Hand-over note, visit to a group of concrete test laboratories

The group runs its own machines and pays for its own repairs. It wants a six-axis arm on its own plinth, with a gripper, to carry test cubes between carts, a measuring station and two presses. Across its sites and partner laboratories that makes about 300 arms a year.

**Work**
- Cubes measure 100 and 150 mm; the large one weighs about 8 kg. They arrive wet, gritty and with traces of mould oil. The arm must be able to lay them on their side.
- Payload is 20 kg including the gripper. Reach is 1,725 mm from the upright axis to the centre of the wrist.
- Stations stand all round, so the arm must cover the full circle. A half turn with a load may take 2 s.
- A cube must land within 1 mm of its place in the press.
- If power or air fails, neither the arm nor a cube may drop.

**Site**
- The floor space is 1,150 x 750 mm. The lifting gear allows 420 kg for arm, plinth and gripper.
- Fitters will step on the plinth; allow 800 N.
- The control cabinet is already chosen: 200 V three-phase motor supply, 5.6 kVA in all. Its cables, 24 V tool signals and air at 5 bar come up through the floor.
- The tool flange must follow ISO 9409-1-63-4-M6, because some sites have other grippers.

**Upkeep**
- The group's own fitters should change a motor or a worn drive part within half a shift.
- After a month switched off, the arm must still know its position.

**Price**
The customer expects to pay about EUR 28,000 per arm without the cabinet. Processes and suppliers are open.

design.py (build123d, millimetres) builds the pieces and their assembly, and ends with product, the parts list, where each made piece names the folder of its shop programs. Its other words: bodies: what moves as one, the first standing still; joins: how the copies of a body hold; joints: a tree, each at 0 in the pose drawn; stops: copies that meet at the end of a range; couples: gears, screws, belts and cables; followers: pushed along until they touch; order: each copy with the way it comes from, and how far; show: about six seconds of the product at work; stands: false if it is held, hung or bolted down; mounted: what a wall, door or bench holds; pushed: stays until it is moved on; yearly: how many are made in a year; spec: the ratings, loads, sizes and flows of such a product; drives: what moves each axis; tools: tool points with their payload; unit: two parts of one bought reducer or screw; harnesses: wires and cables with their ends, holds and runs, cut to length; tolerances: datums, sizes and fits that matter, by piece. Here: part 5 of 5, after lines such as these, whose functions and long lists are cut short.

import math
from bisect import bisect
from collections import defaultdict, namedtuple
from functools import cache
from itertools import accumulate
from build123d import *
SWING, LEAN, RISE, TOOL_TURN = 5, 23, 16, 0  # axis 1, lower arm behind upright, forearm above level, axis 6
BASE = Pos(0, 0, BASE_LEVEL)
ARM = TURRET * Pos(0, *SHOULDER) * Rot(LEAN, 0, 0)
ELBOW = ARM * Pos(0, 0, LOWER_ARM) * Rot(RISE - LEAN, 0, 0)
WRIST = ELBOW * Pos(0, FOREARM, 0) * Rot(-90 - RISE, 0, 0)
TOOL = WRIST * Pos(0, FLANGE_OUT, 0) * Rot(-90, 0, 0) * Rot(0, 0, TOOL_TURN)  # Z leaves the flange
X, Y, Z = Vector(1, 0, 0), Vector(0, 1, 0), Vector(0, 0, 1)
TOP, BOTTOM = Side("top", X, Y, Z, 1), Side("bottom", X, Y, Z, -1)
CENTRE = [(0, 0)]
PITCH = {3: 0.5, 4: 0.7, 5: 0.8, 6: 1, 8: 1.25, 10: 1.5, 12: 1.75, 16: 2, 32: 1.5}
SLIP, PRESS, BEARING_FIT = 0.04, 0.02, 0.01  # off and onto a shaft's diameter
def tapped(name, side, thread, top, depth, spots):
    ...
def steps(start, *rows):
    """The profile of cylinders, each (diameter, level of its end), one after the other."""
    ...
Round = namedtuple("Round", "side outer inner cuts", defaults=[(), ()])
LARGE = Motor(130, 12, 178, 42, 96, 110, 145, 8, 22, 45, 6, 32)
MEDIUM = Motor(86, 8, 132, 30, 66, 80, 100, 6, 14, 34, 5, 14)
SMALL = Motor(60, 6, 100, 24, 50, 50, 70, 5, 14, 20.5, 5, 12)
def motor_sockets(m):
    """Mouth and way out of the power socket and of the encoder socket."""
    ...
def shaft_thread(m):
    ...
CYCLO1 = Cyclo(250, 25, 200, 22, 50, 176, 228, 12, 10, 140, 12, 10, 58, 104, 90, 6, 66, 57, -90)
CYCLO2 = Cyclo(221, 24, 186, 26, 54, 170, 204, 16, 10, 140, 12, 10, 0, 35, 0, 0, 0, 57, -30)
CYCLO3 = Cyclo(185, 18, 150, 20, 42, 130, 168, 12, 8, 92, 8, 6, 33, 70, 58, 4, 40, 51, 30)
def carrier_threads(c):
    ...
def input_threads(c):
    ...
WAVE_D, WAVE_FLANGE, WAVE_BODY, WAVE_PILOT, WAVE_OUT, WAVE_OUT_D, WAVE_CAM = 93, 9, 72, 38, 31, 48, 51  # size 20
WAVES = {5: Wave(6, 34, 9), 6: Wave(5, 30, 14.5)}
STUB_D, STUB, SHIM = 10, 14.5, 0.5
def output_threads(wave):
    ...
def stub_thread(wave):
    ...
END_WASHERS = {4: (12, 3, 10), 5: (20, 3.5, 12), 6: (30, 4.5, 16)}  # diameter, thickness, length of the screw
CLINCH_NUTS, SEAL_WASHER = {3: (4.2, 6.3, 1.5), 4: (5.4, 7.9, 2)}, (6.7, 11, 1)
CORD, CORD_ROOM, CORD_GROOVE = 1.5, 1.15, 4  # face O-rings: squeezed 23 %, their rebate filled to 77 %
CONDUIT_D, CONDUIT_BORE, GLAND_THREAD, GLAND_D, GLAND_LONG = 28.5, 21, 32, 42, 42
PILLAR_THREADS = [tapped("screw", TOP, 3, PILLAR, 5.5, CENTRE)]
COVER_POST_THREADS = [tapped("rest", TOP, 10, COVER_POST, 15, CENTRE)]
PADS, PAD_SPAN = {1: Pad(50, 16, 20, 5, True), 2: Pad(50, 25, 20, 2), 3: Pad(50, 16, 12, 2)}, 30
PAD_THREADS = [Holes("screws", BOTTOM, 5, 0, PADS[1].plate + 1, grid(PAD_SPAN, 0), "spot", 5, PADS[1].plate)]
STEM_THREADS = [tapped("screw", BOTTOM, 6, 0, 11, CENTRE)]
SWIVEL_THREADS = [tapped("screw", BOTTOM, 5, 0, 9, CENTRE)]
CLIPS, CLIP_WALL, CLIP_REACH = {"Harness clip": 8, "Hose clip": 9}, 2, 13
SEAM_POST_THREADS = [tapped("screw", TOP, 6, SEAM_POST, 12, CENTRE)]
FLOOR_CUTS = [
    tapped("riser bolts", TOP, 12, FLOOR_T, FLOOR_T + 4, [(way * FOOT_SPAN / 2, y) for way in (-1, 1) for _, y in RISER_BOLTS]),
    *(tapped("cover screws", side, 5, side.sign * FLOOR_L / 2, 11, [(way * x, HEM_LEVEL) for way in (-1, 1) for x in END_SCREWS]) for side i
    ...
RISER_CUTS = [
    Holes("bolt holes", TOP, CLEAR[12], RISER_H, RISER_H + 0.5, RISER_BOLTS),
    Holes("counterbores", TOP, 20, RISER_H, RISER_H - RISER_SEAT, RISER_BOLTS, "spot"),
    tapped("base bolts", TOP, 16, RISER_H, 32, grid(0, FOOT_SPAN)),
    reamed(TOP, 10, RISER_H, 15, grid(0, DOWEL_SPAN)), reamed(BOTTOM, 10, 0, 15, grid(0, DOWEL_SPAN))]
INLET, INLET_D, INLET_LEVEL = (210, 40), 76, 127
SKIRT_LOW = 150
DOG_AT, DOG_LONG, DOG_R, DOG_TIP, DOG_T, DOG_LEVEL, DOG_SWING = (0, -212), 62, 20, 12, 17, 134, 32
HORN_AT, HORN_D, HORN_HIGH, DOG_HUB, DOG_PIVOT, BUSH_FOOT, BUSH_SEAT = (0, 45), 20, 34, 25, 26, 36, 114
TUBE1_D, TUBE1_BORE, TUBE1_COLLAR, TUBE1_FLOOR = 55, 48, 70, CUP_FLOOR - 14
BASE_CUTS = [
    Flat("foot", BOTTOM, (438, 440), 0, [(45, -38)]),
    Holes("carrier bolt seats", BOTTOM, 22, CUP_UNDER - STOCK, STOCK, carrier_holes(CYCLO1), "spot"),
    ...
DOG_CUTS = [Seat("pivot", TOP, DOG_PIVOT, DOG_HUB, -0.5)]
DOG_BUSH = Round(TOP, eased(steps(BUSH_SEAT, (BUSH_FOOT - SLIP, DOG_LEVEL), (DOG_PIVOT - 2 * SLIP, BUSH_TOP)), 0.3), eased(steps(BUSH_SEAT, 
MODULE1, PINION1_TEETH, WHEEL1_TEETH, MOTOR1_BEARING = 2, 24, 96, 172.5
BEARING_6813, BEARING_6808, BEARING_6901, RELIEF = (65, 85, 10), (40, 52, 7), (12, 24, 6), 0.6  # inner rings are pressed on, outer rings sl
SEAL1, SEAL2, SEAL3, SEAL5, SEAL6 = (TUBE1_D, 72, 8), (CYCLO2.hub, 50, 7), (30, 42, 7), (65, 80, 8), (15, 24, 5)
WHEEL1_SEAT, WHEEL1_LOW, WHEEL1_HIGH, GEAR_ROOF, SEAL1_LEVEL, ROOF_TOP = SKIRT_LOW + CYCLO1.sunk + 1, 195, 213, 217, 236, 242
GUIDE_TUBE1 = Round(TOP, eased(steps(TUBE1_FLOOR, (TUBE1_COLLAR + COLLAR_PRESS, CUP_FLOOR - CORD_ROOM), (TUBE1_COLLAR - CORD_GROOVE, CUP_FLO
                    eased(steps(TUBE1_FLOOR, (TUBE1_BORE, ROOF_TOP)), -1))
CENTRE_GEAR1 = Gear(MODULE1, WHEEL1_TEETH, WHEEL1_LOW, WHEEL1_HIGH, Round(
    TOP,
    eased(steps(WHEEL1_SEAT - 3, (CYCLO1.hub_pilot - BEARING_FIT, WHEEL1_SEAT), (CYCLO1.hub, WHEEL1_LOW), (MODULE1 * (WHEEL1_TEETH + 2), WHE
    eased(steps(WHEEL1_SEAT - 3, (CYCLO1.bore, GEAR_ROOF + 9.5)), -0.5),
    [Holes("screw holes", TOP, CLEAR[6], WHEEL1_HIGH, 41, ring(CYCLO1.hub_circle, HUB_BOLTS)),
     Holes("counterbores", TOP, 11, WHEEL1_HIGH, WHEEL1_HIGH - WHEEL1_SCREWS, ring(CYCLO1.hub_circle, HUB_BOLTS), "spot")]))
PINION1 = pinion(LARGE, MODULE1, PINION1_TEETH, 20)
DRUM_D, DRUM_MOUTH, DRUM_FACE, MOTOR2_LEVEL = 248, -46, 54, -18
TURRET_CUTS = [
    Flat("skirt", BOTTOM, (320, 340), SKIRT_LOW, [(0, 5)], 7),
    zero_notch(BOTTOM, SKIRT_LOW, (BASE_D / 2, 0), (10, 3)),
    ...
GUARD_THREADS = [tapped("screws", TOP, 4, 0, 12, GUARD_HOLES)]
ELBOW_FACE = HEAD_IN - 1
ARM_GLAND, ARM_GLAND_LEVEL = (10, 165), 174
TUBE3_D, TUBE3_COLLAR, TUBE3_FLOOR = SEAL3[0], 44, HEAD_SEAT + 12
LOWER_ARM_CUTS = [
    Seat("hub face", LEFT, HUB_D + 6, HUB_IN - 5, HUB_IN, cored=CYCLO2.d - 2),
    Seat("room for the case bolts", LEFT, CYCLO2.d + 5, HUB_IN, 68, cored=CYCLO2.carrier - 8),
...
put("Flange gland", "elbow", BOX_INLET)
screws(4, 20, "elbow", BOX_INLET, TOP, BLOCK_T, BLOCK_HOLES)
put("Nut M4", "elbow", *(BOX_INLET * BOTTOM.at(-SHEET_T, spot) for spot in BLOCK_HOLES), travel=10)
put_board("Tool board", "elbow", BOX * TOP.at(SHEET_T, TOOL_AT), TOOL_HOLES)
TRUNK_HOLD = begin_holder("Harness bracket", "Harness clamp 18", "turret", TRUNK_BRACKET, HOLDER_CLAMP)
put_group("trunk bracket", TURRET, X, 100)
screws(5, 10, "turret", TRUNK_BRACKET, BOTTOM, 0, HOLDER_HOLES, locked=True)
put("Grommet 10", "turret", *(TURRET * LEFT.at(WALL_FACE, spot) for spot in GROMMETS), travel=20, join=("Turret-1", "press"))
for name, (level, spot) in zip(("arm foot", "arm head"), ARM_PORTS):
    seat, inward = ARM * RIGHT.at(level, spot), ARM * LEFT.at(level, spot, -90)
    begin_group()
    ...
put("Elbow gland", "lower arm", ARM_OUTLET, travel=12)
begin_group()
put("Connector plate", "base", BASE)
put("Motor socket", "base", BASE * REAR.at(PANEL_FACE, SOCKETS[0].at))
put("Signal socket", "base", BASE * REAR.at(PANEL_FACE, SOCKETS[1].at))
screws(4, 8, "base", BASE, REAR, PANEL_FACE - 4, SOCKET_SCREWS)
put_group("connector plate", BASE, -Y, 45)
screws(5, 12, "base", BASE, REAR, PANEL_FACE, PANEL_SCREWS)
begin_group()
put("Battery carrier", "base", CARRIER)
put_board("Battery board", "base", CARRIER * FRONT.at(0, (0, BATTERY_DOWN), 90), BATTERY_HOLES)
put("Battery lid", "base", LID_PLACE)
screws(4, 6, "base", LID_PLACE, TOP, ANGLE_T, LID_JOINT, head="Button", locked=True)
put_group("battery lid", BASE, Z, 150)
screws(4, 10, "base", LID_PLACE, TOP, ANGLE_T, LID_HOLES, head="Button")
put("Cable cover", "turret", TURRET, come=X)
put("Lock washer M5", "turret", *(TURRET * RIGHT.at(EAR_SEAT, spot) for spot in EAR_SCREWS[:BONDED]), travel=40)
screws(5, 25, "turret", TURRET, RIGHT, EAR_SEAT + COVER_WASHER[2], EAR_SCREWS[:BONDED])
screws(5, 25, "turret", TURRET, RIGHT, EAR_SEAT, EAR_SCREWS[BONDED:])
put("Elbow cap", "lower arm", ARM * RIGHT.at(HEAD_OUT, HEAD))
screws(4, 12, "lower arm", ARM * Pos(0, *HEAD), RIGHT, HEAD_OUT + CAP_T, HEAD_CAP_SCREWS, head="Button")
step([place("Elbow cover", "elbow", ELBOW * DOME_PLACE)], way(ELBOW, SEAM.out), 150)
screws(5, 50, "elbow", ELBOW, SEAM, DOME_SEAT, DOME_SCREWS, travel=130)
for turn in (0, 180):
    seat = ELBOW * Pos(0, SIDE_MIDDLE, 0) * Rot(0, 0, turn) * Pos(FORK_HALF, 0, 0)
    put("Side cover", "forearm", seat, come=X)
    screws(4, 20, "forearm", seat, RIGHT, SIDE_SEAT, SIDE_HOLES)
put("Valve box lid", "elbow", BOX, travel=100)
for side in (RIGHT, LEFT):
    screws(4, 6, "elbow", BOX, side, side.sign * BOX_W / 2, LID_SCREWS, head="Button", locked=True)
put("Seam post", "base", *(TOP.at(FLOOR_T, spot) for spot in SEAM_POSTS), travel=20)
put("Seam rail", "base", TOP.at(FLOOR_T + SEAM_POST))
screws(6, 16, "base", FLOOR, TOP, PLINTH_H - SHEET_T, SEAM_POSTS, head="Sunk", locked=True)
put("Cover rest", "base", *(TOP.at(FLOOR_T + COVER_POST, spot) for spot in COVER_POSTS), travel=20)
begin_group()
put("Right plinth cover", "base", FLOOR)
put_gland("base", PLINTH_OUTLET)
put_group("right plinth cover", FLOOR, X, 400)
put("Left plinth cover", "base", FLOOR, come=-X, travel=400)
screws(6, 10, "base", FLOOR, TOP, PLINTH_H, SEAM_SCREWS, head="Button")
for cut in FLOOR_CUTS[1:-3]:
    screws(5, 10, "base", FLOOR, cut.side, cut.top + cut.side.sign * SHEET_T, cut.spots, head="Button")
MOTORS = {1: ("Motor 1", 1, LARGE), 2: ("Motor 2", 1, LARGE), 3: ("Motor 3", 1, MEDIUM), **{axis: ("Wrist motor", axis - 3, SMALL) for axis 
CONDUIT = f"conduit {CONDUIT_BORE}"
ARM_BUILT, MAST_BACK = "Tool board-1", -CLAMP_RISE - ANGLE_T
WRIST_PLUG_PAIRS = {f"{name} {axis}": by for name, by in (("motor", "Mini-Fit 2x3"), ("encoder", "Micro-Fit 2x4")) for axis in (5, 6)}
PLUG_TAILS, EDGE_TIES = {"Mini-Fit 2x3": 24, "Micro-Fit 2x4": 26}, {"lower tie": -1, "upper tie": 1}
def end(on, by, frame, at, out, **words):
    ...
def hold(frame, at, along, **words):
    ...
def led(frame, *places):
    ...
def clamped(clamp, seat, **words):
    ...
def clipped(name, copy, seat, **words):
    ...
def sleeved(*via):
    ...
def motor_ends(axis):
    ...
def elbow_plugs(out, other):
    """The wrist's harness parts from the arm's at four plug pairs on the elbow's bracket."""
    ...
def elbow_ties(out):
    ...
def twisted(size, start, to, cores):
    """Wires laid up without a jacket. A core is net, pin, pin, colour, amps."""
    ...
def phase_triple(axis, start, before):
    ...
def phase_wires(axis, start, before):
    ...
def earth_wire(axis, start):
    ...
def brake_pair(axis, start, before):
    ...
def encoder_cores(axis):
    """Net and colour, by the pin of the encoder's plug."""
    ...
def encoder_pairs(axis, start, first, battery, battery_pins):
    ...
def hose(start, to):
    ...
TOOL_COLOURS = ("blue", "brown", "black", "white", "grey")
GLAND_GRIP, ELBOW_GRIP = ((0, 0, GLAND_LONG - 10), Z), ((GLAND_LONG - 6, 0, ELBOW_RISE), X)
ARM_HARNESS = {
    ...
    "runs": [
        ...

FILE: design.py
        sleeved("inlet", 405, *led(BASE, (*INLET, 130), (180, 40, 55), (100, 20, 20), (60, 5, -45), (28, 0, -70)), "base"),
        ["inlet", 350, *led(BASE, (*INLET, 130), (180, 48, 55), (100, 34, 20), (48, 18, -34)), "swivel in"],
        sleeved("arm foot", 285, *led(ARM, (132, -14, 285), (122, -30, 235), (132, -16, 178), (ARM_GLAND_LEVEL, *ARM_GLAND)), "outlet"),
        {"via": ["outlet", 108, "lower clamp", 590, *led(ARM, (230, -60, 500), (292, -62, 670), (255, -82, 740)), "upper clamp", 915,
                 *led(ELBOW, (30, -210, -66), (-135, -375, -30), (-160, -378, 75), (-58, -205, 145)), "box"], "cover": CONDUIT},
        sleeved("box", 155, *led(BOX, (-30, -65, 48)), "tool"), ["box", 125, "supply"]],
    "wires": [["PE", "power.25", "earth", "4 mm2 PTFE flex 600 V green-yellow"], *(["PE", f"power.{pin}", stud, "AWG18 PTFE flex 600 V green-yellow"] for pin, stud in ((26, "arm earth"), (27, "plate earth"))),
              *(earth_wire(axis, f"power.{18 + axis}") for axis in MOTORS), *(wire for axis in (1, 2, 3) for wire in phase_wires(axis, "power", 3 * axis - 3))],
    "cables": [*(phase_triple(axis, "power", 3 * axis - 3) for axis in (4, 5, 6)), *(brake_pair(axis, "signal", 8 * axis - 6) for axis in MOTORS),
               *(pair for axis in MOTORS for pair in encoder_pairs(axis, "signal", 8 * axis - 8, "battery", (axis, axis + 6))),
               twisted("AWG26", "battery", "signal", [("0V", 13, 49, "brown", 0.001), ("SENSE", 14, 50, "violet", 0.001)]),
               twisted("AWG26", "cell", "tool", [(net, pin, pin, colour, 0.1) for pin, (net, colour) in enumerate(zip(("0V", "+24V", "JAW", "OPEN", "SHUT"), TOOL_COLOURS), 1)]),
               hose("air", "swivel in"), hose("swivel out", "supply")]}
# It is clamped through the fork's windows before motors 5 and 6 go in, and its bare contacts go through axis 4 as the forearm is put on.
WRIST_HARNESS = {
    "name": "Wrist", "after": "Stem clamp 8-1",
    "ends": {**{f"elbow {name}": plug for name, plug in elbow_plugs(Z, "Arm.").items()}, **motor_ends(5), **motor_ends(6)},
    "holds": {"clip": clipped("Harness clip", 1, CLIP, after=ARM_BUILT), "fan": hold(ELBOW, (-80, -6, 56), Vector(0.2, -1, 0.4)), "fork": clamped(*FORK_HOLD), **elbow_ties(Z)},
    "runs": [*([f"elbow {name}", PLUG_TAILS[by], f"{name} tie", length, "fan"] for (name, by), length in zip(WRIST_PLUG_PAIRS.items(), (70, 55, 45, 48))),
             sleeved("fan", 175, *led(ELBOW, (-88, 14, 22), (-65, 45, 7), (-32, 70, 5)), "clip"), ["clip", 355, *led(ELBOW, (-2, 135, -2), (0, 220, 0)), "fork"],
             sleeved("fork", 70, *led(ELBOW, (-25, 462, 8)), "motor 6"), sleeved("fork", 95, *led(ELBOW, (-22, 462, -8)), "encoder 6"),
             sleeved("fork", 195, *led(ELBOW, (20, 478, -32), (30, 515, -39), (34, 560, -28)), "motor 5"), sleeved("fork", 195, *led(ELBOW, (10, 478, 32), (26, 515, 39), (30, 560, 28)), "encoder 5")],
    "wires": [wire for axis in (5, 6) for wire in (*phase_wires(axis, f"elbow motor {axis}", 0), earth_wire(axis, f"elbow motor {axis}.4"))],
    "cables": [pair for axis in (5, 6) for pair in (brake_pair(axis, f"elbow motor {axis}", 4), *encoder_pairs(axis, f"elbow encoder {axis}", 0, f"elbow encoder {axis}", (3, 4)))]}
# The hoses and the switch lead hang loose from the conduit's mouth to a clip on the wrist, and on, wrapped, to a clip on the adapter, in a loop that winds round the flange as axis 6 turns
GRIPPER_HARNESS = {
    "name": "Gripper", "after": ARM_BUILT,
    "ends": {"board": {"board": "Tool board-1", "ref": "J3"},
             **{f"valve {name}": end("Valve-1", "fitting", VALVE_PLACE, (x, VALVE_PORT_LEVEL, 26), Y) for name, (x, _) in zip(("open", "shut"), VALVE_PORTS[1:])},
             **{name: end("Check valve-1", "fitting", TOOL, (x + CHECK_PORT, y, PORT_LEVEL), X) for name, (x, y) in zip(("open", "shut"), GRIPPER_PORTS)},
             "switch": end("Gripper body-1", "lead", TOOL, (*SWITCH_AT, ADAPTER_T), -Z)},
    "holds": {"box": hold(BOX_OUTLET, *GLAND_GRIP, by="Conduit gland-1"), "bridge": clamped("Conduit clamp-3", CONDUIT_HOLDS[2]), "mouth": hold(ELBOW, (-66, 790, 82), Vector(-0.6, 0.7, -0.4)),
              "wrist": clipped("Hose clip", 1, HOSE_CLIP), "tool": clipped("Hose clip", 2, TOOL_CLIP)},
    "runs": [["board", 165, *led(BOX, (-45, 60, 48)), "box"], ["valve open", 120, "box"], ["valve shut", 125, "box"],
             # a bow to the right gives the slack that axis 4 winds up
             {"via": ["box", 835, *led(ELBOW, (20, 245, 145), (200, 330, 100), (230, 480, 80), (70, 584, 110)), "bridge", 140, "mouth"], "cover": CONDUIT},
             ["mouth", 375, *led(ELBOW, (-95, 862, 25), (-112, 868, -55), (-65, 848, -80)), "wrist"],
             {"via": ["wrist", 580, *led(TOOL, (70, -80, -60), (130, -170, -80), (190, -190, -30), (140, -90, -4)), "tool"], "cover": "spiral"},
             ["tool", 75, "open"], ["tool", 52, "shut"], ["tool", 70, "switch"]],
    "cables": [hose("valve open", "open"), hose("valve shut", "shut"),
               {"kind": "3x0.14 robot cable", "d": 3.2, "from": "board", "to": "switch",
                "cores": [[net, f"{pin}", f"{pin}", colour, 0.1] for pin, (net, colour) in enumerate(zip(("0V", "FUSED", "JAW"), TOOL_COLOURS), 1)]}]}
VALVE_LEADS = {
    "name": "Valve", "after": ARM_BUILT,
    "ends": {"board": {"board": "Tool board-1", "ref": "J2"}, **{name: end("Valve-1", "lead", VALVE_PLACE, (x, 0, VALVE_H - 7), Z) for name, x in (("open", -48), ("shut", 48))}},
    "runs": [["board", 90, *led(BOX, (-35, 15, 52)), "open"], ["board", 195, *led(BOX, (-35, 22, 60), (60, 5, 58)), "shut"]],
    "wires": [[net, f"board.{pin}", to, f"AWG24 {colour}", 0.05] for pin, (net, to, colour) in enumerate((("OPEN", "open.1", "red"), ("0V", "open.2", "black"), ("0V", "shut.2", "black"), ("SHUT", "shut.1", "red")), 1)]}
ENCODER_LEAD = {
    "name": "Encoder 1", "after": "Encoder relay connector-1",
    "ends": {"encoder": end("Motor 1 encoder-1", "lead", MOTOR1, *motor_sockets(LARGE)[1]), "relay": end("Encoder relay connector-1", "mould", RELAY, (10, -13, -50), -Y)},
    "runs": [["encoder", 145, *led(RELAY, (-25, -35, -20), (-5, -45, -40)), "relay"]],
    "cables": [{"kind": "6x0.14 screened twisted pair robot cable", "d": 4.5, "from": "encoder", "to": "relay",
                "cores": [[net, f"{pin}", f"{pin}", colour, 0.15 * (pin < 7)] for pin, (net, colour) in encoder_cores(1).items() if pin < 8]}]}
HARNESSES = [ARM_HARNESS, WRIST_HARNESS, GRIPPER_HARNESS, VALVE_LEADS, ENCODER_LEAD]

# ---------------------------------------------------------------- Product
IVORY, WHITE, BLACK = "#e4e7da paint", "#e9e9e4 paint", "black plastic"
STEEL, SHEET_STEEL, IRON, CAST_ALLOY, ALLOY, GEAR_STEEL = "mild steel S235", "steel DC01", "ductile iron", "aluminium A356", "aluminium 6061-T6", "case-hardening steel 16MnCr5"
MADE = {
    "Floor plate": (STEEL, "grey paint"), "Riser": (STEEL, "blackened steel"), "Right plinth cover": (SHEET_STEEL, WHITE), "Left plinth cover": (SHEET_STEEL, WHITE),
    "Base": (IRON, IVORY), "Stop dog": ("alloy steel 42CrMo4", IVORY), "Dog bush": ("alloy steel 42CrMo4", "blackened steel"), "Connector plate": (STEEL, "zinc steel"), "Battery board": ("FR4", "green plastic"),
    "Guide tube 1": ("steel C45", "blackened steel"), "Centre gear 1": (GEAR_STEEL, "steel"), "Pinion 1": (GEAR_STEEL, "steel"),
    "Turret": (IRON, IVORY), "Connector bracket": (STEEL, IVORY), "Cable plate": (STEEL, IVORY), "Cable cover": (CAST_ALLOY, IVORY),
    "Lower arm": (CAST_ALLOY, IVORY), "Shoulder cap": (ALLOY, IVORY), "Elbow cap": (ALLOY, IVORY),
    "Elbow housing": (CAST_ALLOY, IVORY), "Elbow cover": (CAST_ALLOY, IVORY), "Guide tube 3": ("steel C45", "blackened steel"), "Centre gear 3": (GEAR_STEEL, "steel"),
    "Pinion 3": (GEAR_STEEL, "steel"), "Motor bracket": (STEEL, "zinc steel"), "Guide tube 4": ("acetal (POM)", "white plastic"),
    "Forearm tube": (CAST_ALLOY, IVORY), "Wrist fork": (CAST_ALLOY, IVORY), "Side cover": (CAST_ALLOY, IVORY), "Motor plate": (STEEL, "zinc steel"),
    "Wrist body": (CAST_ALLOY, IVORY), "Trunnion": ("steel C45", "blackened steel"), "Bevel shaft": ("alloy steel 42CrMo4", "blackened steel"), "Tool flange": ("steel C45", "blackened steel"),
    "Gripper adapter": (ALLOY, "aluminium"), "Jaw": (ALLOY, "aluminium"), "Jaw pad": ("rubber NBR", "dark grey rubber"),
    "Valve box": (SHEET_STEEL, WHITE), "Valve box lid": (SHEET_STEEL, WHITE), "Tool board": ("FR4", "green plastic"), "Conduit bracket": (SHEET_STEEL, IVORY),
    "Battery lid": (STEEL, IVORY), "Battery carrier": (STEEL, "zinc steel"), "Harness bracket": (STEEL, "zinc steel"), "Elbow bracket": (STEEL, "zinc steel"),
    "Guide tube 2": ("acetal (POM)", "white plastic"), "Clamp plate": (STEEL, "blackened steel"),
    "Seam rail": (STEEL, "zinc steel"), "Base bracket": (STEEL, "zinc steel"), "Clamp cover": (STEEL, IVORY)}


def female(cuts):
    return [{"male": False, "d": cut.thread, "pitch": PITCH[cut.thread], "from": point(at), "to": point(at, 0, 0, -cut.thread_depth)} for cut in cuts for at in (cut.side.at(cut.top, spot) for spot in cut.spots)]


def male(d, length):
    return [{"male": True, "d": d, "pitch": PITCH[d], "from": [0, 0, 0], "to": [0, 0, -length]}]


def bought(name, grams, finish="steel", threads=(), material="steel"):
    return {"bought": name, "grams": grams, "finish": finish, "material": material, **({"threads": threads} if threads else {})}


def servomotor(piece, m, name, grams):
    name = f"AC servomotor 200 V {name}, 17-bit absolute encoder and sealed, keyed shaft {m.shaft}"
    return {f"{piece} stator": bought(name, 0.6 * grams, "black paint"), f"{piece} rotor": bought(name, 0.22 * grams, threads=female(shaft_thread(m))),
            f"{piece} brake": bought(name, 0.14 * grams), f"{piece} encoder": bought(name, 0.04 * grams, BLACK)}


def cycloidal(axis, c, name, grams):
    last = {f"Reducer {axis} input": bought(name, 0.08 * grams, threads=female(input_threads(c)))} if c.bore else {f"Reducer {axis} input gear": bought(name, 300)}
    return {f"Reducer {axis} case": bought(name, 0.42 * grams, "blackened steel"), f"Reducer {axis} carrier": bought(name, 0.5 * grams, threads=female(carrier_threads(c))),
            f"Reducer {axis} O-ring": {"bought": f"ORING {c.spigot - 4}x2", "material": "rubber NBR"}, **last}


def strain_wave(axis, ratio):
    name = f"strain wave reducer size 20, ratio {ratio}, with crossed roller bearing and input shaft"
    return {f"Reducer {axis} case": bought(name, 600, "blackened steel"), f"Reducer {axis} output": bought(name, 330, threads=female(output_threads(WAVES[axis]))),
            f"Reducer {axis} wave generator": bought(name, 140, threads=female(stub_thread(WAVES[axis])))}


WAVE4_NAME = "sealed hollow strain wave reducer size 32, ratio 50, with crossed roller bearing"
GRIPPER_NAME = "wide parallel air gripper, two cylinders of bore 32, synchronised by a rack and pinion set, stroke 110, with jaw switch"
BOUGHT = {
    **servomotor("Motor 1", LARGE, "2 kW 9.5 N m 14.4 A, 5000 rpm at most, with 24 V brake 12 N m", 11500),
    **servomotor("Motor 2", LARGE, "2.5 kW 11.9 N m 18 A, 5000 rpm at most, with 24 V brake 16 N m", 12500),
    **servomotor("Motor 3", MEDIUM, "1 kW 3.2 N m 6.5 A, 6000 rpm at most, with 24 V brake 3.9 N m", 4300),
    **servomotor("Wrist motor", SMALL, "400 W 1.27 N m 6000 rpm, with 24 V brake 1.4 N m", 1700),
    **cycloidal(1, CYCLO1, "hollow cycloidal reducer 980 N m, ratio 36.75, with angular contact main bearings", 19500),
    **cycloidal(2, CYCLO2, "two-stage cycloidal reducer 1225 N m, ratio 121, with angular contact main bearings", 13900),
    **cycloidal(3, CYCLO3, "hollow cycloidal reducer 410 N m, ratio 47, with angular contact main bearings", 8800),
    "Reducer 4 hub": bought(WAVE4_NAME, 1400),
    "Reducer 4 output": bought(WAVE4_NAME, 1250, "blackened steel", female(WAVE4_OUT_THREADS)),
    "Reducer 4 wave generator": bought(WAVE4_NAME, 450),
    **strain_wave(5, 100), **strain_wave(6, 50),
    "Motor pulley": bought("timing pulley HTD 5M, 24 teeth, without flanges, bore 14 with keyway", 32, "aluminium", material="aluminium"),
    "Wrist pulley": bought("timing pulley HTD 5M, 24 teeth, bore 10 with keyway", 41, "aluminium", material="aluminium"),
    "Hollow pulley": bought("timing pulley HTD 5M, 36 teeth, bore 40 with keyway", 50, "aluminium", female(PULLEY4_THREADS), "aluminium"),
    **{f"Belt {axis}": bought(f"toothed belt HTD 5M, {length} long, 10 wide", length / 25, "black rubber", material="rubber CR") for axis, length in ((4, 280), (5, 500), (6, 700))},
    "Mitre gear": bought("hardened mitre gear, module 1.5, 20 teeth, bore 10 with keyway", 48),
    **{f"Bearing {size} {part} ring": bought(f"ball bearing {size}", grams / 2) for size, grams in ((6813, 130), (6808, 34)) for part in ("outer", "inner")},
    **{f"Bearing 6901 {part} ring": {"bought": "BEARING 6901"} for part in ("outer", "inner")},
    **{f"Lip seal {bore}": bought(f"shaft seal {bore}x{d}x{width} NBR", d / 3, "black rubber", material="rubber NBR") for bore, d, width in (SEAL1, SEAL2, SEAL3, SEAL5, SEAL6)},
    "Grease plug": {"bought": "ISO4026 M10x10", "finish": "blackened steel"}, "Seal washer": bought("bonded seal washer 6.7x11x1", 0.4),

    **{name: {"bought": f"ORING {name[7:]}x{CORD}", "material": "rubber NBR"} for name in PLACES if name.startswith("O-ring")},
    **{name: {"bought": f"ISO2338 {name[6:]}"} for name in PLACES if name.startswith("Dowel")},
    **{f"Diamond pin {d}x{length}": bought(f"hardened and ground diamond dowel pin {d} x {length}, shank p6, head {d - SLIP:g}", round(d * d * length / 180, 1)) for d, length in ((5, 12), (6, 12), (10, 20))},
    "Earth stud": {"bought": "ISO4026 M6x25"}, "Lock washer": bought("serrated lock washer DIN 6798 A 6.4", 0.4), "Lock washer M5": bought("serrated lock washer DIN 6798 A 5.3", 0.3),
    **{f"Nut M{d}": {"bought": f"ISO4032 M{d}"} for d in (4, 5, 6)}, **{f"Clinch nut M{d}": {"bought": f"CLINCH M{d}"} for d in CLINCH_NUTS},
    **{f"Washer M{d}": {"bought": f"ISO7089 M{d}"} for d in (4, 5, 8, 16)}, "Large washer M12": bought("hardened large washer ISO 7093 13x37x3", 22), "Washer M12": bought("hardened small washer ISO 7092 13x20x2", 2.8),
    **{f"End washer M{d}": bought(f"countersunk shaft end washer {across}x{t} for M{d}", round(across ** 2 * t / 180)) for d, (across, t, _) in END_WASHERS.items()},
    "Key 3x3x10": bought("parallel key DIN 6885 A 3x3x10", 0.7), "Shaft spacer": bought("hardened and ground spacer 12x15x10", 5), "Bearing spacer": bought("ground spacer 12x15x20", 10),
    "Shim": bought("shim ring DIN 988 10x16x0.5", 0.5), "Gap pad": bought("self-adhesive thermal gap pad 80x40x8, 6 W/(m K)", 70, "grey rubber", material="silicone rubber"),
    **{f"Stop pad {axis}": bought(f"stop pad {pad.long}x{pad.wide}x{pad.t}, polyurethane 95 Shore A on a steel plate", round(pad.long * pad.wide * (1.2 * pad.t + 6.6 * pad.plate) / 1100),
                                  "#d9d8c4 rubber", female(PAD_THREADS) * pad.from_behind, "polyurethane") for axis, pad in PADS.items()},
    "Seam post": bought("hexagon spacer M6x193, male and female", 218, "zinc steel", male(6, 12) + female(SEAM_POST_THREADS)),
    "Cover post": bought("hexagon spacer M10x180, male and female", 350, "zinc steel", male(10, 15) + female(COVER_POST_THREADS)),
    "Cover rest": bought("rubber buffer 38x19 with M10 stud", 50, "black rubber", male(10, 12), "rubber"),
    "Eyebolt": bought("eyebolt DIN 580 M12", 180, IVORY, male(12, 20)),
    "Board pillar": bought("hexagon spacer M3x8, male and female", 2, "brass", male(3, 4) + female(PILLAR_THREADS), "brass"),
    **{f"Harness clamp {bore}": bought(f"hinged, rubber-lined harness clamp {bore}", 12, BLACK, material="PA6") for bore in (12, 14, 18)},
    **{f"Stem clamp {bore}": bought(f"hinged, rubber-lined harness clamp {bore} on a stem M6", 9, BLACK, female(STEM_THREADS), "PA6") for bore in (8, 13)},
    **{name: bought(f"rubber-lined clip DIN 3016 {bore}x12", 5, "zinc steel") for name, bore in CLIPS.items()},
    "Grommet 10": bought("slit cable grommet 10 for a hole of 26", 6, "black rubber", material="rubber NBR"),
    "Edge bush": bought("push-in edge protection bush for a bore of 48", 11, BLACK, material="PA6"),
    "Hose swivel": bought("rotary push-in union 4, ball bearing, on a stem M5", 24, "brass", female(SWIVEL_THREADS), "brass"),
    "Motor socket": bought("modular heavy-duty socket size 10 B, 8 contacts 40 A, 17 contacts 10 A and 2 earth contacts", 230, "grey paint", material="aluminium"),
    "Signal socket": bought("heavy-duty socket size 6 B, 50 contacts 4 A", 150, "grey paint", material="aluminium"),
    "Encoder relay connector": bought("sealed relay connector housing, 8 poles", 90, "#8f979c plastic", female(GUARD_THREADS), "PA6"),
    "Conduit gland": bought("straight conduit fitting 28.5, M32", 35, BLACK, male(GLAND_THREAD, 11), "PA6"),
    "Elbow gland": bought("swivel elbow conduit fitting 28.5, M32", 55, BLACK, male(GLAND_THREAD, 9), "PA6"),
    "Flange gland": bought("flanged conduit fitting 28.5", 55, BLACK, material="PA6"),
    "Gland nut": bought("lock nut M32x1.5", 5, BLACK, female([tapped("thread", TOP, GLAND_THREAD, 6, 6, CENTRE)]), "PA6"),
    "Conduit clamp": bought("conduit support 28.5", 20, BLACK, material="PA6"),
    "Air outlet": bought("blanked air outlet M10", 20, "brass", male(10, 6), "brass"),
    "Valve": bought("5/2 double solenoid air valve 24 V 1 W, with non-return inlet fitting and silencers", 210, "aluminium", female(VALVE_THREADS), "aluminium"),
    "Check valve": bought("double pilot-operated check valve, flanged, with push-in elbows 4", 90, "aluminium", material="aluminium"),
    "Gripper body": bought(GRIPPER_NAME, 1700, "aluminium", female(GRIPPER_THREADS), "aluminium"),
    "Gripper finger": bought(GRIPPER_NAME, 480, "aluminium", female(FINGER_THREADS)), "Gripper pinion": bought(GRIPPER_NAME, 25),
    **SCREWS}

BEND3, BEND5 = RISE - LEAN - 90, -90 - RISE  # axes 3 and 5 as drawn, from straight


def hinge(name, on, moves, frame, axis=Z, **words):
    return {"name": name, "type": "hinge", "on": on, "moves": moves, "at": point(frame), "axis": way(frame, axis), **words}


def drive(axis, motor, copy, rated, peak, speed, **words):
    return {"joint": f"axis {axis}", "by": [f"{motor} stator-{copy}", f"{motor} rotor-{copy}"], "rated": rated, "peak": peak, "speed": speed, "brake": True, **words}


def pose(swing, lean, rise, seconds, roll=0, tilt=0, turn=0):
    return {"move": {"axis 1": swing - SWING, "axis 2": lean - LEAN, "axis 3": rise - RISE - lean + LEAN, "axis 4": roll, "axis 5": RISE - rise + tilt, "axis 6": turn}, "seconds": seconds}


SEAL_TRACK = "h9"  # plunge ground, without lead


def fits(cuts, piece=None, sizes={}, position=0.08):
    """Pilots and the seats of bearings, tubes and seals are bored to H7, and they and the dowel holes are placed closely. sizes: the bands of a turned piece, by diameter; they lie on the size as drawn, which holds the fit's play or interference."""
    seats = [{"at": point(cut.side.at((cut.top + cut.floor) / 2, cut.spots[0])), "d": cut.size, "size": "H7", "ra": 1.6, "position": position}
             for cut in cuts if cut.name.endswith(("pilot", "pivot", "bearing seat", "tube seat", "seal seat"))]
    dowels = [{"at": point(cut.side.at(cut.top, spot), 0, 0, -3), "d": cut.d, "size": "H7", "position": 0.15} for cut in cuts if getattr(cut, "kind", "") == "ream" for spot in cut.spots]
    rounds = [{"at": point(piece.side.at((start + stop) / 2)), "d": d, "size": sizes[round(d)], "ra": 0.4 if sizes[round(d)] == SEAL_TRACK else 1.6}
              for profile in (piece[1:3] if piece else ()) for (d, start), (after, stop) in zip(profile, profile[1:]) if d == after and round(d) in sizes]
    return {"general": "ISO 2768-mK", "features": seats + dowels + rounds}


TURNED_FITS = {
    "Centre gear 1": (CENTRE_GEAR1.blank, {CYCLO1.hub_pilot: "h6", BEARING_6813[0]: "js6"}), "Centre gear 3": (CENTRE_GEAR3.blank, {BEARING_6808[0]: "js6"}),
    "Pinion 1": (PINION1.blank, {LARGE.shaft: "H7"}), "Pinion 3": (PINION3.blank, {MEDIUM.shaft: "H7"}),
    "Guide tube 1": (GUIDE_TUBE1, {TUBE1_COLLAR: "js6", TUBE1_D: SEAL_TRACK}), "Guide tube 3": (GUIDE_TUBE3, {TUBE3_COLLAR: "js6", TUBE3_D: SEAL_TRACK}),
    "Dog bush": (DOG_BUSH, {BUSH_FOOT: "h8", DOG_PIVOT: "h8"}), "Shoulder cap": (SHOULDER_CAP, {SEAL5[1]: "H8"}), "Forearm tube": (FOREARM_TUBE, {WAVE4_D: "H7", TUBE_PILOT: "js7"}),
    "Trunnion": (TRUNNION, {WRIST_BORE: "h6", BEARING_6813[0]: "js6", BEARING_6901[1]: "H7"}), "Bevel shaft": (BEVEL_SHAFT, {BEARING_6901[0]: "js6", STUB_D: "js7"}),
    "Tool flange": (TOOL_FLANGE, {FLANGE_RECESS: "H7", FLANGE_D: "h8", WAVE_OUT_D: "H7"})}
MILLED_FITS = {"Floor plate": FLOOR_CUTS, "Riser": RISER_CUTS, "Base": BASE_CUTS, "Stop dog": DOG_CUTS, "Turret": TURRET_CUTS, "Elbow housing": ELBOW_CUTS,
               "Wrist fork": FORK_CUTS, "Wrist body": WRIST_CUTS}
CUBE = 150
GRIP = JAW_BED - PAD_T - CUBE / 2
product = {
    "name": "Six-axis industrial robot arm for concrete test cubes",
    "yearly": 300,
    "pieces": {**{name: {"folder": name.lower().replace(" ", "_"), "material": material, "finish": finish} for name, (material, finish) in MADE.items()}, **BOUGHT},
    "bodies": dict(BODIES),
    "joins": JOINS,
    # The ranges are the controller's limits, and it brakes ahead of them. Up to 3 degrees beyond, pads stop axes 1 to 3; the wrist's axes have no stop.
    # A run into a stop at speed crushes its pad, which is then changed. Dog, bush and abutment bear 55 kN, twice the emergency torque of reducer 1.
    # In the cell the controller narrows axes 2, 3 and 5 further, where the arm would meet plinth or gripper
    "joints": [
        hinge("axis 1", "base", "turret", BASE * Pos(0, 0, SKIRT_LOW), range=[-180 - SWING, 180 - SWING]),
        hinge("axis 2", "turret", "lower arm", ARM * Pos(DRUM_FACE, 0, 0), X, range=[-155 - LEAN, 105 - LEAN]),
        hinge("axis 3", "lower arm", "elbow", ELBOW * Pos(ELBOW_FACE, 0, 0), X, range=[-163 - BEND3, 150 - BEND3]),
        hinge("axis 4", "elbow", "forearm", ELBOW * Pos(0, 200, 0), Y, range=[-270, 270]),
        hinge("axis 5", "forearm", "wrist", WRIST, X, range=[-145 - BEND5, 145 - BEND5]),
        hinge("axis 6", "wrist", "tool", TOOL, range=[-360, 360]),
        *(hinge(name, on, name, frame, axis) for name, on, frame, axis in (
            ("input 1", "turret", WHEEL1 * Pos(0, 0, WHEEL1_LOW), Z), ("rotor 1", "turret", MOTOR1, -Z), ("rotor 2", "turret", MOTOR2, Z),
            ("input 3", "elbow", WHEEL3, X), ("rotor 3", "elbow", MOTOR3, Z), ("input 4", "elbow", ELBOW * Pos(0, NOSE_SEAT, 0), Y), ("rotor 4", "elbow", MOTOR4, Z),
            ("input 5", "forearm", WAVE5, Z), ("rotor 5", "forearm", PLACES["Wrist motor stator"][1], -Z),
            ("input 6", "wrist", WAVE6, Z), ("bevel shaft", "wrist", WRIST * Pos(WRIST_HALF, 0, 0), X), ("rotor 6", "forearm", PLACES["Wrist motor stator"][2], Z),
            ("gripper pinion", "tool", TOOL * Pos(0, 0, ROD_LEVEL), Z))),
        hinge("stop dog", "base", "stop dog", BASE * TOP.at(DOG_LEVEL, DOG_AT), range=[-DOG_SWING, DOG_SWING]),
        *({"name": link, "type": "slide", "on": "tool", "moves": link, "at": point(at, 0, 0, ROD_LEVEL), "axis": way(at, -X), "range": [0, STROKE]} for link, at in JAWS.items())],
    "stops": [{"joint": "stop dog", "at": at, "between": ["Stop dog-1", pad]} for at, pad in zip((-DOG_SWING, DOG_SWING), DOG_PADS)],
    "followers": [{"joint": "stop dog", "between": ["Stop dog-1", "Turret-1"], "pushed": True}],

    "couples": [
        {"follows": "input 1", "drive": "axis 1", "ratio": 36.75, "between": ["Reducer 1 input-1", "Reducer 1 carrier-1"], "unit": True},
        {"follows": "rotor 1", "drive": "input 1", "ratio": -WHEEL1_TEETH / PINION1_TEETH, "between": ["Pinion 1-1", "Centre gear 1-1"]},
        {"follows": "rotor 2", "drive": "axis 2", "ratio": 121, "between": ["Reducer 2 input gear-1", "Reducer 2 carrier-1"], "unit": True},
        {"follows": "input 3", "drive": "axis 3", "ratio": -47, "between": ["Reducer 3 input-1", "Reducer 3 carrier-1"], "unit": True},
        {"follows": "rotor 3", "drive": "input 3", "ratio": -WHEEL3_TEETH / PINION3_TEETH, "between": ["Pinion 3-1", "Centre gear 3-1"]},
        {"follows": "input 4", "drive": "axis 4", "ratio": -50, "between": ["Reducer 4 wave generator-1", "Reducer 4 output-1"], "unit": True},
        {"follows": "rotor 4", "drive": "input 4", "between": ["Motor pulley-1", "Hollow pulley-1"], "belt": "Belt 4-1"},
        {"follows": "input 5", "drive": "axis 5", "ratio": -100, "between": ["Reducer 5 wave generator-1", "Reducer 5 output-1"], "unit": True},
        {"follows": "rotor 5", "drive": "input 5", "between": ["Motor pulley-2", "Wrist pulley-1"], "belt": "Belt 5-1"},
        {"follows": "input 6", "drive": "axis 6", "ratio": -50, "between": ["Reducer 6 wave generator-1", "Reducer 6 output-1"], "unit": True},
        {"follows": "bevel shaft", "drive": "input 6", "ratio": -1, "between": ["Mitre gear-2", "Mitre gear-1"]},
        {"follows": "rotor 6", "drive": "bevel shaft", "between": ["Motor pulley-3", "Wrist pulley-2"], "belt": "Belt 6-1"},
        {"follows": "gripper pinion", "drive": "right jaw", "ratio": -360 / (math.pi * IDLER_PITCH_D), "between": ["Gripper pinion-1", "Gripper finger-1"], "unit": True},
        {"follows": "left jaw", "drive": "gripper pinion", "ratio": -math.pi * IDLER_PITCH_D / 360, "between": ["Gripper finger-2", "Gripper pinion-1"], "unit": True}],
    # Rated and peak stay within the reducer's limits, and within what the motor gives through it at 80 %; the jaw's are both cylinders at 5 and 6 bar.
    "drives": [
        drive(1, "Motor 1", 1, 980, 2450, 190), drive(2, "Motor 2", 1, 1150, 3000, 205), drive(3, "Motor 3", 1, 380, 1000, 210),
        drive(4, "Wrist motor", 1, 65, 200, 400), drive(5, "Wrist motor", 2, 52, 107, 360), drive(6, "Wrist motor", 3, 33, 73, 610, **{"with": "axis 5"}),
        {"joint": "right jaw", "by": ["Gripper body-1", "Gripper finger-1"], "rated": 690, "peak": 830, "speed": 100}],
    "tools": [{"on": "Tool flange-1", "at": point(TOOL), "payload_kg": 20}],
    "tolerances": {**{name: fits(cuts) for name, cuts in MILLED_FITS.items()}, **{name: fits(piece.cuts, piece, sizes) for name, (piece, sizes) in TURNED_FITS.items()},
                   "Lower arm": fits(LOWER_ARM_CUTS, position=0.12),
                   "Gripper adapter": fits(ADAPTER_CUTS, Round(TOP, steps(-SPIGOT_LONG, (FLANGE_RECESS - SLIP, 0))), {FLANGE_RECESS: "js7"})},
    "harnesses": HARNESSES,
    "order": ORDER[0],
    "show": [pose(70, -22, -24, 1.5, turn=20), {"move": {"right jaw": GRIP}, "seconds": 0.4}, pose(35, 10, 12, 1.1, roll=45, tilt=35, turn=-30),
             pose(-25, -32, -8, 1.4, turn=60), {"move": {"right jaw": 0}, "seconds": 0.4}, pose(SWING, LEAN, RISE, 1.2),
             {"move": {"right jaw": STROKE}, "seconds": 0.6}, {"move": {"right jaw": 0}, "seconds": 0.6}],
    "stands": False,
    "mounted": ["Floor plate-1"],
    "spec": {"grams": 230000 + 135000 + 10000,  # arm; plinth, and gripper with valve box, estimated
             "volts": 200, "watts": 5600,  # the cabinet's rating, 5.6 kVA
             "mates": [["Tool flange-1", "PCD 63"]]}}
